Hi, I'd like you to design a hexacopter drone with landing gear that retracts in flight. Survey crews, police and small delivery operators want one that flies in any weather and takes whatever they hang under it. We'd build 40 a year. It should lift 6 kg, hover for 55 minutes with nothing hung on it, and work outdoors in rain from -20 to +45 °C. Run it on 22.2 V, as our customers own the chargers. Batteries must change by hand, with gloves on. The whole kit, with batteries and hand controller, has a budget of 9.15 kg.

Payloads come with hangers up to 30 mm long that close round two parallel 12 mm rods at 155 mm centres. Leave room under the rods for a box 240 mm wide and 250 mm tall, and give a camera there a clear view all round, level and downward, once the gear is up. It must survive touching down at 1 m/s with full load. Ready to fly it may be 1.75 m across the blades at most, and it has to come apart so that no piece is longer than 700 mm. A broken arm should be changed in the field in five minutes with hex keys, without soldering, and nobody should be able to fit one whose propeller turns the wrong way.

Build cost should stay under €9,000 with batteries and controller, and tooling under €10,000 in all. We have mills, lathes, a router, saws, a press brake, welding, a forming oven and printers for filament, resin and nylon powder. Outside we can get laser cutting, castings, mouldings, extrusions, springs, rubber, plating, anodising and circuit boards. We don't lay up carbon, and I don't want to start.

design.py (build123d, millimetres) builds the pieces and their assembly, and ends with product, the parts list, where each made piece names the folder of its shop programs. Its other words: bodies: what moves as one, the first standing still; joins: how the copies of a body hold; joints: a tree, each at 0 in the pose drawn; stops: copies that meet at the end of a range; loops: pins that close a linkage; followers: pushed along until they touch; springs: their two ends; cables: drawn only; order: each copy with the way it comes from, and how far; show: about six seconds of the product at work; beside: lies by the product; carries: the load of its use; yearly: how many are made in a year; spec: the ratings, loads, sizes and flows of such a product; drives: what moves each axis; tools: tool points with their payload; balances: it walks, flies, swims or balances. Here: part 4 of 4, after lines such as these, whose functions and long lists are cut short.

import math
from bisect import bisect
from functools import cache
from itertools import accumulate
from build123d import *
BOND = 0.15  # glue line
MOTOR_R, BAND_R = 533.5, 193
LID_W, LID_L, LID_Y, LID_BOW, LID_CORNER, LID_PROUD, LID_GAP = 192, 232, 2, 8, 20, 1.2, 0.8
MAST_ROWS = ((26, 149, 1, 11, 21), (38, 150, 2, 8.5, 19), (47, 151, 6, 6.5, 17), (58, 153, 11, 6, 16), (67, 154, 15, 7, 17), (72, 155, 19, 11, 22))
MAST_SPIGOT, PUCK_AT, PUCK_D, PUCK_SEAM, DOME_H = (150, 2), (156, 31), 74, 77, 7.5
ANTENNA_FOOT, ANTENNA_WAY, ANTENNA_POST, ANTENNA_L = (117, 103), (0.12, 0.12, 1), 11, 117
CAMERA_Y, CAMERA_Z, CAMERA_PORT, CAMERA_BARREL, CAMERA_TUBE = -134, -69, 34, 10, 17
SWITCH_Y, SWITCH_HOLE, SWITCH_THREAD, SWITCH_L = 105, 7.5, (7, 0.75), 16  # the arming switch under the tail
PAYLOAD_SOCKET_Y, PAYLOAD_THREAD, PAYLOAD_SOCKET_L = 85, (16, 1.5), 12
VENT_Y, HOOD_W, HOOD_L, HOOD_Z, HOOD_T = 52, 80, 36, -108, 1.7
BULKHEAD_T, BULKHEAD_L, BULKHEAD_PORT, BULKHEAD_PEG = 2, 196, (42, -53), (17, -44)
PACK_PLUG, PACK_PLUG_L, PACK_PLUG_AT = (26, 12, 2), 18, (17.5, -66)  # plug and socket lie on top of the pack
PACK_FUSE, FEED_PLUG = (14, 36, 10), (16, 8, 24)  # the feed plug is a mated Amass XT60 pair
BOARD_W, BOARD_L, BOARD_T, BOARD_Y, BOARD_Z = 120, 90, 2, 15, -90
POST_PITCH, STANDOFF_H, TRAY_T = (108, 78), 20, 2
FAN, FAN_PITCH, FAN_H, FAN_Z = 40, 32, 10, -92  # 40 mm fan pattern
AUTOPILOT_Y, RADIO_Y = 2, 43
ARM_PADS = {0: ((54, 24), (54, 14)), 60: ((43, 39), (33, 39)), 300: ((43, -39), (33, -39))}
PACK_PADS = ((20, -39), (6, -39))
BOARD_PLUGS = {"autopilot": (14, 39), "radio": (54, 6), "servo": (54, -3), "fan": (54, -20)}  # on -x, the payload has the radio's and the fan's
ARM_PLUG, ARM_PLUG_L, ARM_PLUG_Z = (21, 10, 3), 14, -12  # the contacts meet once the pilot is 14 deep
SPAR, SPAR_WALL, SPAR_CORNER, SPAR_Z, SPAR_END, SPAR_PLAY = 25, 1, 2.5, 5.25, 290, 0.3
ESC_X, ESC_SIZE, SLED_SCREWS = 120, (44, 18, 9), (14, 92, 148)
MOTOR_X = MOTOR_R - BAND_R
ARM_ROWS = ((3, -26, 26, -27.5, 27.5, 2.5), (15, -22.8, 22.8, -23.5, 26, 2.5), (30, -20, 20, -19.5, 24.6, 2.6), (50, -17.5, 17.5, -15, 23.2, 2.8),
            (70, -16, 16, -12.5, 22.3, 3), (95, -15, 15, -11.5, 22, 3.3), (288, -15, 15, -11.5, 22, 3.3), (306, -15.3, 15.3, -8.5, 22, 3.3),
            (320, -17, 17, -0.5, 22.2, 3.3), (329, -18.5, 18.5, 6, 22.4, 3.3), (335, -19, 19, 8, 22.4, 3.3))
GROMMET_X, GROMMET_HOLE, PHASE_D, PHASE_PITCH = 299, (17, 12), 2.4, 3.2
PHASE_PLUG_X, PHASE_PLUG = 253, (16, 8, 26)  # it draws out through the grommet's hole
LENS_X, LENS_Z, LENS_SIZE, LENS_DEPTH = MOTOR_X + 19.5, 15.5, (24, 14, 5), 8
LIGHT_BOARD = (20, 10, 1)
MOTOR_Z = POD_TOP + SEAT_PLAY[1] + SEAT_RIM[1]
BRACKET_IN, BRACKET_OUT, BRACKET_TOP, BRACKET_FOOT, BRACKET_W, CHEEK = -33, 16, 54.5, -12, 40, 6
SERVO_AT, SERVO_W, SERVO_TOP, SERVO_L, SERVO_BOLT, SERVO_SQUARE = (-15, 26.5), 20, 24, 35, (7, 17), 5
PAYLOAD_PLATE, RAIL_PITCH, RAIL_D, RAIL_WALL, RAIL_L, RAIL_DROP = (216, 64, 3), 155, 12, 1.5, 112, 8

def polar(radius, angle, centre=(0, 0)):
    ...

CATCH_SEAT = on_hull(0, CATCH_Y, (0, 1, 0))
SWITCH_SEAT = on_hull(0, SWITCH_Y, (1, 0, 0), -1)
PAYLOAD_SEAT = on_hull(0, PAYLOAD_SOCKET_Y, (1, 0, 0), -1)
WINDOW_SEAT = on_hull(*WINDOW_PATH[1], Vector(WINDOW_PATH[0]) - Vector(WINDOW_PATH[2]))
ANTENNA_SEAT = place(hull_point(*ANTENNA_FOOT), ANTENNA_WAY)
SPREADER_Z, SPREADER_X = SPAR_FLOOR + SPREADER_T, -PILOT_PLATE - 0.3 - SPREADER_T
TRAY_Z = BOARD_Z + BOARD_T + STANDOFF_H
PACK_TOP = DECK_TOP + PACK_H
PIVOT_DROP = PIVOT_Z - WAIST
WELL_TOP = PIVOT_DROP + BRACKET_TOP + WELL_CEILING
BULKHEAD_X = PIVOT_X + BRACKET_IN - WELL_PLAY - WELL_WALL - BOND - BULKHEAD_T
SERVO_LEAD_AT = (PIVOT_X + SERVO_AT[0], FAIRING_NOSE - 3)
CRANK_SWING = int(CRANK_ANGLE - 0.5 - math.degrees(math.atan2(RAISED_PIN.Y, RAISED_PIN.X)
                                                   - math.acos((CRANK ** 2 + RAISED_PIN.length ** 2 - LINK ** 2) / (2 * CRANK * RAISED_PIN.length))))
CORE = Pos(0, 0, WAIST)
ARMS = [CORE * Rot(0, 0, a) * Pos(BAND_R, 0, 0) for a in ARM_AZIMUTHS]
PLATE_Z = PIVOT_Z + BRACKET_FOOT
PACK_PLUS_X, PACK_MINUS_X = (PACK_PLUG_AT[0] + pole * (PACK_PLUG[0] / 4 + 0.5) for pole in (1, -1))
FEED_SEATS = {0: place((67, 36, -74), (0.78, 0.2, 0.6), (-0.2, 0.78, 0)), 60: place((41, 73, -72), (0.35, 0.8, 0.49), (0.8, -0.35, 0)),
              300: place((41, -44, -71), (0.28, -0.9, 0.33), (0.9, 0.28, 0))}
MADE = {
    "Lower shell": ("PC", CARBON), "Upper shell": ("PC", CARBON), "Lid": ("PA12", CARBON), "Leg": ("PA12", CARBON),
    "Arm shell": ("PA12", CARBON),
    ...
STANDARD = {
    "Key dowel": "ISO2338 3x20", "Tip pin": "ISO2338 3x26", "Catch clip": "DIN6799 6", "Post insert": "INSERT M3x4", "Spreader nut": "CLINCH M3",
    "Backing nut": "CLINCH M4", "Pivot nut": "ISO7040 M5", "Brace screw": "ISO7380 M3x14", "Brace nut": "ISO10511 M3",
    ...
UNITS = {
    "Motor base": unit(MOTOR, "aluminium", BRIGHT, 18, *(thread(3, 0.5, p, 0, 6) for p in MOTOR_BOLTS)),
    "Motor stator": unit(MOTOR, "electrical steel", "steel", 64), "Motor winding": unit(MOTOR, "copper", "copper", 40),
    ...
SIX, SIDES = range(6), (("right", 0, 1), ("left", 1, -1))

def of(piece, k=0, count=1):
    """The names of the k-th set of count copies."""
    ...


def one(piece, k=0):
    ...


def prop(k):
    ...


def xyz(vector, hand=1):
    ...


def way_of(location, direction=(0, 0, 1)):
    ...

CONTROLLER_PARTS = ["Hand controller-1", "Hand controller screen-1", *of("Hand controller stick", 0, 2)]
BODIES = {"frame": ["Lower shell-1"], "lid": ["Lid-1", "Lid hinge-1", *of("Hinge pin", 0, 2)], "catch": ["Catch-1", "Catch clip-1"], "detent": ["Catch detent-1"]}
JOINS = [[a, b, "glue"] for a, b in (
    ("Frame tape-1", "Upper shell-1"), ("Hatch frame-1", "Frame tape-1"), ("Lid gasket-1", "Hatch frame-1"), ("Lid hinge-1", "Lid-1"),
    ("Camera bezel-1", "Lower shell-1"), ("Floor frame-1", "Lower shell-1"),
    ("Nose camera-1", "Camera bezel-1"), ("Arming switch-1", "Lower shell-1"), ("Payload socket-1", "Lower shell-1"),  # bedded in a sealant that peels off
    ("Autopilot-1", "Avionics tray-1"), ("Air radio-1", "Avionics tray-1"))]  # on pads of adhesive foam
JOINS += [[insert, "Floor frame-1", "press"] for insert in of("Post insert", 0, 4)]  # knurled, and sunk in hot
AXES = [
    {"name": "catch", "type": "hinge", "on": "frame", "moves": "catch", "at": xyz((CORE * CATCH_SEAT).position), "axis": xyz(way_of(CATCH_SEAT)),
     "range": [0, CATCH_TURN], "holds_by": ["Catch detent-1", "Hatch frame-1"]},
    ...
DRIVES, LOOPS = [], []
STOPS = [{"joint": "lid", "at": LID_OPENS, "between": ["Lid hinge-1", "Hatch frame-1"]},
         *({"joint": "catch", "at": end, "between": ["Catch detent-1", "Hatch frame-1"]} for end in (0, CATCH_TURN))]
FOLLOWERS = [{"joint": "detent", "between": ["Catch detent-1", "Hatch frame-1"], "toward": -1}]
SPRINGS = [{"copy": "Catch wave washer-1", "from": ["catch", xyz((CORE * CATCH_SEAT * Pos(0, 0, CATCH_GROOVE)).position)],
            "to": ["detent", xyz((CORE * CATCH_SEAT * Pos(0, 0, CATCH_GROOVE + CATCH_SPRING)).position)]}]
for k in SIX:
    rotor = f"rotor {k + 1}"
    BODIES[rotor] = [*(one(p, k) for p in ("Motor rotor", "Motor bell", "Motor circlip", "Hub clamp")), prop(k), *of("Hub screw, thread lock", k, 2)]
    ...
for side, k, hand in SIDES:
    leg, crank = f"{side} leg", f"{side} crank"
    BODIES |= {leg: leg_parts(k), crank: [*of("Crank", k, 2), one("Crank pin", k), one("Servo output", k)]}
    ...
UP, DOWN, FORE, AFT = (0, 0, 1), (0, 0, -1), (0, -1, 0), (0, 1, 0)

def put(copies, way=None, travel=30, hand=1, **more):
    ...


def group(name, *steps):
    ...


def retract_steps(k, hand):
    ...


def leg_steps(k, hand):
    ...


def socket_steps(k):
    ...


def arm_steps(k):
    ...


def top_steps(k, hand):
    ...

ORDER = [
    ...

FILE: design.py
    group("top", put("Upper shell-1"), put("Frame tape-1", DOWN, 60), put("Hatch frame-1", DOWN, 60), put("Lid gasket-1", UP, 20),
          *(step for _, k, hand in SIDES for step in top_steps(k, hand)), put("Catch seal-1", way_of(CATCH_SEAT), 10), put("Catch-1", way_of(CATCH_SEAT), 25),
          put("Catch detent-1", -way_of(CATCH_SEAT), 12), put("Catch wave washer-1", -way_of(CATCH_SEAT), 10), put("Catch clip-1", way_of(CATCH_SEAT, (-1, 0, 0)), 12)),
    put("@top", UP, 50), *(step for k in SIX for step in socket_steps(k)), *(step for _, k, hand in SIDES for step in retract_steps(k, hand)),
    # From here on, all that lies in the core goes in, and comes out again, through the hatch
    put("Fan-1", UP, 160), put(of("Fan screw", 0, 4), UP, 160), put("Power board-1", UP, 160), put(of("Standoff", 0, 4), UP, 160),
    put("Avionics tray-1", UP, 130), put(of("Tray screw, thread lock", 0, 4), UP, 130), put(["Autopilot-1", "Air radio-1"], UP, 130),
    *(put(of("Feed plug", k, 3), path=[[-4 * hand, 0, 20], [0, 0, 110]]) for _, k, hand in SIDES), put("Cross strut-1", UP, 100), put(of("Strut screw, thread lock", 0, 4), UP, 100),
    group("deck", put("Battery deck-1"), put(of("Battery stop", 0, 2), UP, 20)),
    put("@deck", path=[[0, LID_Y, 6], [0, 0, 90]]), put(of("Deck screw, thread lock", 0, 4), UP, 90),
    *(step for k in SIX for step in arm_steps(k)),
    group("payload mount", put("Payload plate-1"), put(of("Rail clamp", 0, 4), DOWN, 15), put(of("Clamp fixing screw, thread lock", 0, 8), UP, 15), put(of("Payload rail", 0, 2), FORE, 80),
          *(put(of("Rail clamp screw, thread lock", k, 2), (-1, 0, 0), 15, hand) for _, k, hand in SIDES)),
    put("@payload mount", DOWN, 30), put(of("Plate screw, thread lock", 0, 4), DOWN, 20),
    *(step for _, k, hand in SIDES for step in leg_steps(k, hand)),
    *(put(one("Antenna", k), ANTENNA_WAY, 15, hand) for _, k, hand in SIDES),
    put([prop(k) for k in SIX], UP, 15), put(of("Hub clamp", 0, 6), UP, 10), put(of("Hub screw, thread lock", 0, 12), UP, 20),
    put("Lid hinge-1", path=[[0, -35, -3], [0, 0, 70]]),
    *(put([one("Hinge barrel", k), one("Hinge pin", k)], path=[[-hand * 24, 0, 0], [0, -60, 0], [0, 0, 60]]) for _, k, hand in SIDES),
    *(put([one(p, k) for p in ("Battery pack", "Pack fuse", "Pack plug", "Pack handle")], UP, 95) for k in (0, 1)), put(of("Battery strap", 0, 4), in_place="tied"),
    put(of("Pack socket", 0, 2), path=[[0, -8, 0], [0, 0, 30]]),
    put("Lid-1", path=[xyz(way_of(CATCH_SEAT, (10, 0, 0))), [0, 0, 40]]),  # shimmed to an even gap while its glue sets on the hinge
    put(CONTROLLER_PARTS, UP, 20),
]

# ---------------------------------------------------------------- harness

ALONG, BACK = (1, 0, 0), (-1, 0, 0)
PAD_Z, SOCKET_Z = BOARD_Z + BOARD_T, TRAY_Z + TRAY_T + 10  # top of the power board; inside the autopilot's sockets
CONTACTS = ((ARM_PLUG[0] / 4 + 0.5, SPAR_Z), (-ARM_PLUG[0] / 4 - 0.5, SPAR_Z), (0, SPAR_Z - 3))  # plus, minus and signal in an arm plug, across and up
POWER_LEADS, PACK_LEAD = ((3.4, "red rubber"), (3.4, "black rubber")), 5.5


def lead(d, finish, points, start, end, frame=CORE, hand=1):
    """A cable on the frame through points, which leaves along start and arrives along end."""
    spots = [(frame * Pos(p)).position for p in points]
    ways = [way_of(frame, start), *((c - b).normalized() + (b - a).normalized() for a, b, c in zip(spots, spots[1:], spots[2:])), way_of(frame, end)]
    return {"d": d, "finish": finish, "through": [["frame", xyz(p, hand), xyz(w.normalized(), hand)] for p, w in zip(spots, ways)]}


def pad(point, rise=0.0):
    return (point[0], point[1] + BOARD_Y, PAD_Z + rise)


def in_stub(azimuth, radius, across, z):
    return (*polar(across, azimuth + 90, polar(radius, azimuth)), z)


def pilot_socket(column, row, rise=0.0):
    return (column * 33, AUTOPILOT_Y + row * 12, SOCKET_Z + rise)


def arm_feed(azimuth, hand):
    """Power pair, through its feed plug, and signal lead from the boards to the socket of one arm on the +x side, or of its mirror image."""
    out, rear, plug = (*polar(1, azimuth), 0), BAND_R + ARM_PLUG_Z - ARM_PLUG_L, FEED_SEATS[azimuth]
    fore_aft = 1 if azimuth == 60 else -1
    leads = []
    for (d, finish), point, (across, z), pole in zip(POWER_LEADS, ARM_PADS.get(azimuth), CONTACTS, (1, -1)):
        near, far = ((plug * Pos(pole * FEED_PLUG[0] / 4, 0, end)).position for end in (0, FEED_PLUG[2]))
        if azimuth == 0:
            way = [(116, 38 + 4 * pole, -33), in_stub(0, 142, 13 + across, -6)]
        else:
            across *= -fore_aft
            way = [(62 + 4 * pole, 107 * fore_aft, -40), in_stub(azimuth, 146, across, -6)]
        leads += [lead(d, finish, [pad(point), near], UP, way_of(plug), hand=hand),
                  lead(d, finish, [far, *way, in_stub(azimuth, rear, across, z)], way_of(plug), out, hand=hand)]
    row = {0: 0, 60: 1, 300: -1}[azimuth]
    way = [(44, 8, -43), (68, 30, -45), (BULKHEAD_X, BULKHEAD_PORT[0] - 6, BULKHEAD_PORT[1] + 6), (114, 29, -31), in_stub(0, 142, 10, -12)] if azimuth == 0 else \
        [(37, 24 * fore_aft, -43), (54, 96 * fore_aft, -39), in_stub(azimuth, 144, 0, -13)]
    return [*leads, lead(2, "white rubber", [pilot_socket(1, row), *way, in_stub(azimuth, rear, *CONTACTS[2])], UP, out, hand=hand)]


def arm_loom(arm):
    """Inside one arm: connector to speed controller, and the three phases and the light's lead through the motor plug, with slack to draw it out."""
    rear, near, far, level = ARM_PLUG_Z + ARM_PLUG_L, ESC_X - ESC_SIZE[0] / 2, ESC_X + ESC_SIZE[0] / 2, SPREADER_Z + ESC_SIZE[2] - 3
    leads = [lead(d, finish, [(rear, y, z), (near, y * 0.8, level)], ALONG, ALONG, arm) for (d, finish), (y, z) in zip((*POWER_LEADS, (2, "white rubber")), CONTACTS)]
    plug_end, phase_z, light_z = PHASE_PLUG_X + PHASE_PLUG[2], SPAR_Z + 1.5, SPAR_Z - 2.5
    for phase in (-1, 0, 1):
        y, pin = phase * PHASE_PITCH, phase * PHASE_PLUG[0] / 3
        slack = [(x, y, z) for x, z in ((170, 14), (200, -3), (228, 14))]
        arch = [(GROMMET_X - 10, y, 13.5), (GROMMET_X, y, ARM_ROWS[6][4]), (GROMMET_X + 12, y, MOTOR_Z + 4.2), (MOTOR_X - 15.6, y, MOTOR_Z + 4.4)]
        leads += [lead(PHASE_D, "black rubber", points, ALONG, ALONG, arm) for points in ([(far, y, level), *slack, (PHASE_PLUG_X, pin, phase_z)], [(plug_end, pin, phase_z), *arch])]
    inner = [(rear, 0, SPAR_Z + 3), (near, 4, 10), (150, 8, 12), (180, 8, -3), (210, 8, 12), (235, 7, 0), (PHASE_PLUG_X, 3, light_z)]
    outer = [(plug_end, 3, light_z), (GROMMET_X + 5, 0, -0.5), (MOTOR_X - 23, 0, 2.6), (MOTOR_X - 10, 0, 9.2), (MOTOR_X, 0, 9.4), (MOTOR_X + 12.5, 0, 9.4), (LENS_X - 1.2, 0, LENS_Z - 3)]
    return [*leads, *(lead(1.8, "grey rubber", points, ALONG, ALONG, arm) for points in (inner, outer))]


def side_loom(hand):
    """Pack, servo, receiver, antenna, status light and autopilot supply of one side."""
    port_y, port_z = BULKHEAD_PORT
    foot, board = ANTENNA_SEAT, WINDOW_SEAT * Pos(0, 0, -5 - LIGHT_BOARD[2])
    level, fuse, plug, socket = PACK_TOP + PACK_PLUG[1] / 2, PACK_FUSE[1] / 2, PACK_PLUG_AT[1] + PACK_PLUG_L, PACK_PLUG_AT[1] - PACK_PLUG_L
    leads = [lead(PACK_LEAD, "red rubber", [(PACK_PLUS_X, -fuse, level), (PACK_PLUS_X, plug, level)], FORE, FORE, hand=hand)]
    for finish, x, end, point in zip(("red rubber", "black rubber"), (PACK_PLUS_X, PACK_MINUS_X), (fuse, plug), PACK_PADS):
        leads += [lead(PACK_LEAD, finish, [(x, 78, PACK_TOP), (x, 52, level + 1), (x, end, level)], (0, -1, 0.8), FORE, hand=hand),
                  lead(PACK_LEAD, finish, [(x, socket, level), (x, -97, level - 5.5), (x, -103, level - 20), (x, -104, -10), (x, -102, -37), (x, -82, -60),
                                           (point[0], BOARD_Y + point[1] - 19, PAD_Z + 17), pad(point)], FORE, DOWN, hand=hand)]
    servo_z, (servo_x, servo_y) = PIVOT_DROP + SERVO_AT[1] + 8, SERVO_LEAD_AT
    return [*leads,
            lead(2.4, "black rubber", [(servo_x, -BRACKET_W / 2 - SERVO_L, servo_z), (servo_x, servo_y, servo_z + 10), (servo_x, servo_y, WELL_TOP - 4), (servo_x, servo_y, WELL_TOP + 2),
                                       (servo_x, servo_y + 2, WELL_TOP + 10), (servo_x, servo_y + 16, WELL_TOP + 20), (servo_x, 15, WELL_TOP + 14),
                                       (105, port_y - 7, port_z + 10), (BULKHEAD_X, port_y - 11, port_z), (74, 19, -66),
                                       (62, BOARD_Y + BOARD_PLUGS["servo"][1], PAD_Z + 13), pad(BOARD_PLUGS["servo"], 2)], FORE, DOWN, hand=hand),
            lead(2.6, "black rubber", [(*MAST_ROWS[-1][1:3], PUCK_SEAM - 2.5), (151, 5, 48), (*MAST_SPIGOT, 38), (*MAST_SPIGOT, 26), (134, -22, -8), (104, -port_y, -24), (95, -port_y, -38),
                                       (BULKHEAD_X, -port_y, port_z + 3), (58, -26, -46), (44, -14, -44), (37, AUTOPILOT_Y - 12, SOCKET_Z)], (-0.15, -0.45, -1), DOWN, hand=hand),
            lead(1.8, "#b07a50 plastic", [(foot * Pos(0, 0, ANTENNA_POST - 7.5)).position, (foot * Pos(0, 0, -12)).position, (107, 72, -26), (BULKHEAD_X, port_y + 6, port_z + 3),
                                          (62, RADIO_Y + 2, -57), (39, RADIO_Y, -58)], -Vector(ANTENNA_WAY), BACK, hand=hand),
            lead(1.6, "grey rubber", [board.position, (board * Pos(0, 0, -10)).position, (54, -112, -10), (52, -106, -32), (40, -80, -43), (30, -26, -43),
                                      (28, AUTOPILOT_Y - 12, SOCKET_Z)], -way_of(WINDOW_SEAT), DOWN, hand=hand),
            lead(2.6, "red rubber", [pad(BOARD_PLUGS["autopilot"], 2), (14, 61, PAD_Z + 12), (15, 70, -62), (18, 58, -44), (27, 24, -43), (29, AUTOPILOT_Y + 12, SOCKET_Z)], UP, DOWN, hand=hand)]


# Rails
#   22.2 V; 40 A empty, 110 A at the take-off limit, 255 A for seconds: two packs, each with a 125 A fuse, a 150 A plug and an 8 AWG pair to the
#       power board, which joins them through ideal diodes and shunts; a 12 AWG pair (43 A peak) through a feed plug and the arm's connector to each
#       60 A speed controller, and three phases through the motor plug to the motor (28 A for 0.7 N m, 48 A for 1.2)
#   Braking: above 26.3 V a return valve beside each ideal diode opens by itself, and the rotors' energy goes back into the packs
#   22.2 V, 2 A, three times: a fuse on the power board for each retract servo (1.4 A at stall), and one for the payload socket
#   5 V, 2 A, twice: two converters on the power board, each with a lead of its own to the autopilot, whose limited outputs feed receivers and lights
#   12 V, 2 A, twice: the right converter feeds the fan and the air radio, and through it the camera; the left one the payload socket
# Signals
#   The autopilot drives each speed controller and tip light through the white lead (throttle, light data, 5 V, ground), and both servos through
#       the power board. The motors are sensorless and the servos have their own encoders. The radio has two coaxial leads and a lead to the autopilot.
#   The payload socket has a control and trigger lead from the autopilot, and a video lead to the radio.
#   The arming switch and the hand controller's stop command make the autopilot cut all six drives; the two pack plugs isolate the aircraft.
#   The autopilot sets each light's colour: front and rear at the tips; armed, position fix and low battery at the windows, and on its buzzer.
PAYLOAD_BACK = [(PAYLOAD_SEAT * Pos(x, y, BOND - PAYLOAD_SOCKET_L)).position for x, y in ((-4.5, -1.5), (-3, 3), (1, 4), (4, -1))]
CABLES = [
    *(cable for _, _, hand in SIDES for azimuth in ARM_PADS for cable in arm_feed(azimuth, hand)),
    *(cable for arm in ARMS for cable in arm_loom(arm)),
    *(cable for _, _, hand in SIDES for cable in side_loom(hand)),
    lead(2, "black rubber", [(0, CAMERA_Y + CAMERA_TUBE + 12, CAMERA_Z), (0, -80, -66), (-30, -46, -56), (-53, -10, -52), (-53, 22, -54), (-39, RADIO_Y - 8, -58)], AFT, ALONG),
    lead(2, "red rubber", [(39, RADIO_Y - 8, -58), (54, 32, -58), (66, 24, -65), (61, 21, -76), pad(BOARD_PLUGS["radio"], 2)], ALONG, DOWN),
    lead(2, "white rubber", [(-30, RADIO_Y, TRAY_Z + TRAY_T + 15), (-33, 30, -43), (-37, 22, -44), (-37, AUTOPILOT_Y + 12, SOCKET_Z)], UP, DOWN),
    lead(1.6, "red rubber", [(FAN / 2, -VENT_Y, FAN_Z + 7), (50, -48, -79), (64, -32, -77), (60, -16, -77), pad(BOARD_PLUGS["fan"], 2)], ALONG, DOWN),
    lead(1.6, "grey rubber", [(SWITCH_SEAT * Pos(0, 0, BOND - SWITCH_L)).position, (2, 84, -55), (9, 60, -41), (22, 28, -39), (26, 12, -42), (28, AUTOPILOT_Y, SOCKET_Z)],
         -way_of(SWITCH_SEAT), DOWN),
    *(lead(d, finish, [start, *points], -way_of(PAYLOAD_SEAT), end) for start, (d, finish, points, end) in zip(PAYLOAD_BACK, (
        *((2, "red rubber", [(-19, 70 + out, -63), (-56, 67 + out, -58), (-65 - out, 48, -49), (-67 - out, y + 14, -56), (-62, y + 1, PAD_Z + 14), (-x, y, PAD_Z + 2)], DOWN)
          for out, name in ((0, "radio"), (3, "fan")) for x, y, _ in [pad(BOARD_PLUGS[name])]),
        (2, "white rubber", [(-4, 72, -50), (-12, 56, -42), (-25, 24, -42), (-28, AUTOPILOT_Y, SOCKET_Z)], DOWN),
        (2.6, "black rubber", [(5, 74, -68), (6, RADIO_Y + 15, -59)], FORE)))),
]

SPIN = [f"rotor {k + 1}" for k in SIX]
product = {
    "name": "Dark Matter Gen 2 hX hexacopter drone with retracting landing gear",
    "yearly": 40,
    "pieces": {**{name: {"folder": name.lower().replace(" ", "_"), "material": material, "finish": finish} for name, (material, finish) in MADE.items()},
               **{name: {"bought": size} for name, size in STANDARD.items()}, **UNITS},
    "bodies": BODIES, "joins": JOINS, "joints": AXES, "loops": LOOPS, "stops": STOPS, "followers": FOLLOWERS, "springs": SPRINGS,
    "drives": DRIVES, "cables": CABLES, "order": ORDER,
    "balances": True,
    "beside": CONTROLLER_PARTS,
    "tools": [{"on": "Payload plate-1", "at": [0, 0, PLATE_Z - PAYLOAD_PLATE[2]], "payload_kg": 6}],
    "carries": [{"on": of("Payload rail", 0, 2), "newtons": 59}],
    "show": [{"move": dict.fromkeys(SPIN, 720), "seconds": 1.2},
             {"move": {**dict.fromkeys(SPIN, 2520), "right crank": CRANK_SWING, "left crank": CRANK_SWING}, "seconds": 2, "steady": True},
             {"move": dict.fromkeys(SPIN, 3240), "seconds": 0.8, "steady": True},
             {"move": {**dict.fromkeys(SPIN, 5040), "right crank": 0, "left crank": 0}, "seconds": 2, "steady": True}],
    "spec": {"grams": 4700 + 2 * 1950 + 550, "volts": 22.2, "run_hours": 0.92, "celsius": [-20, 45], "use": "outdoor", "rpm": 4200},
}
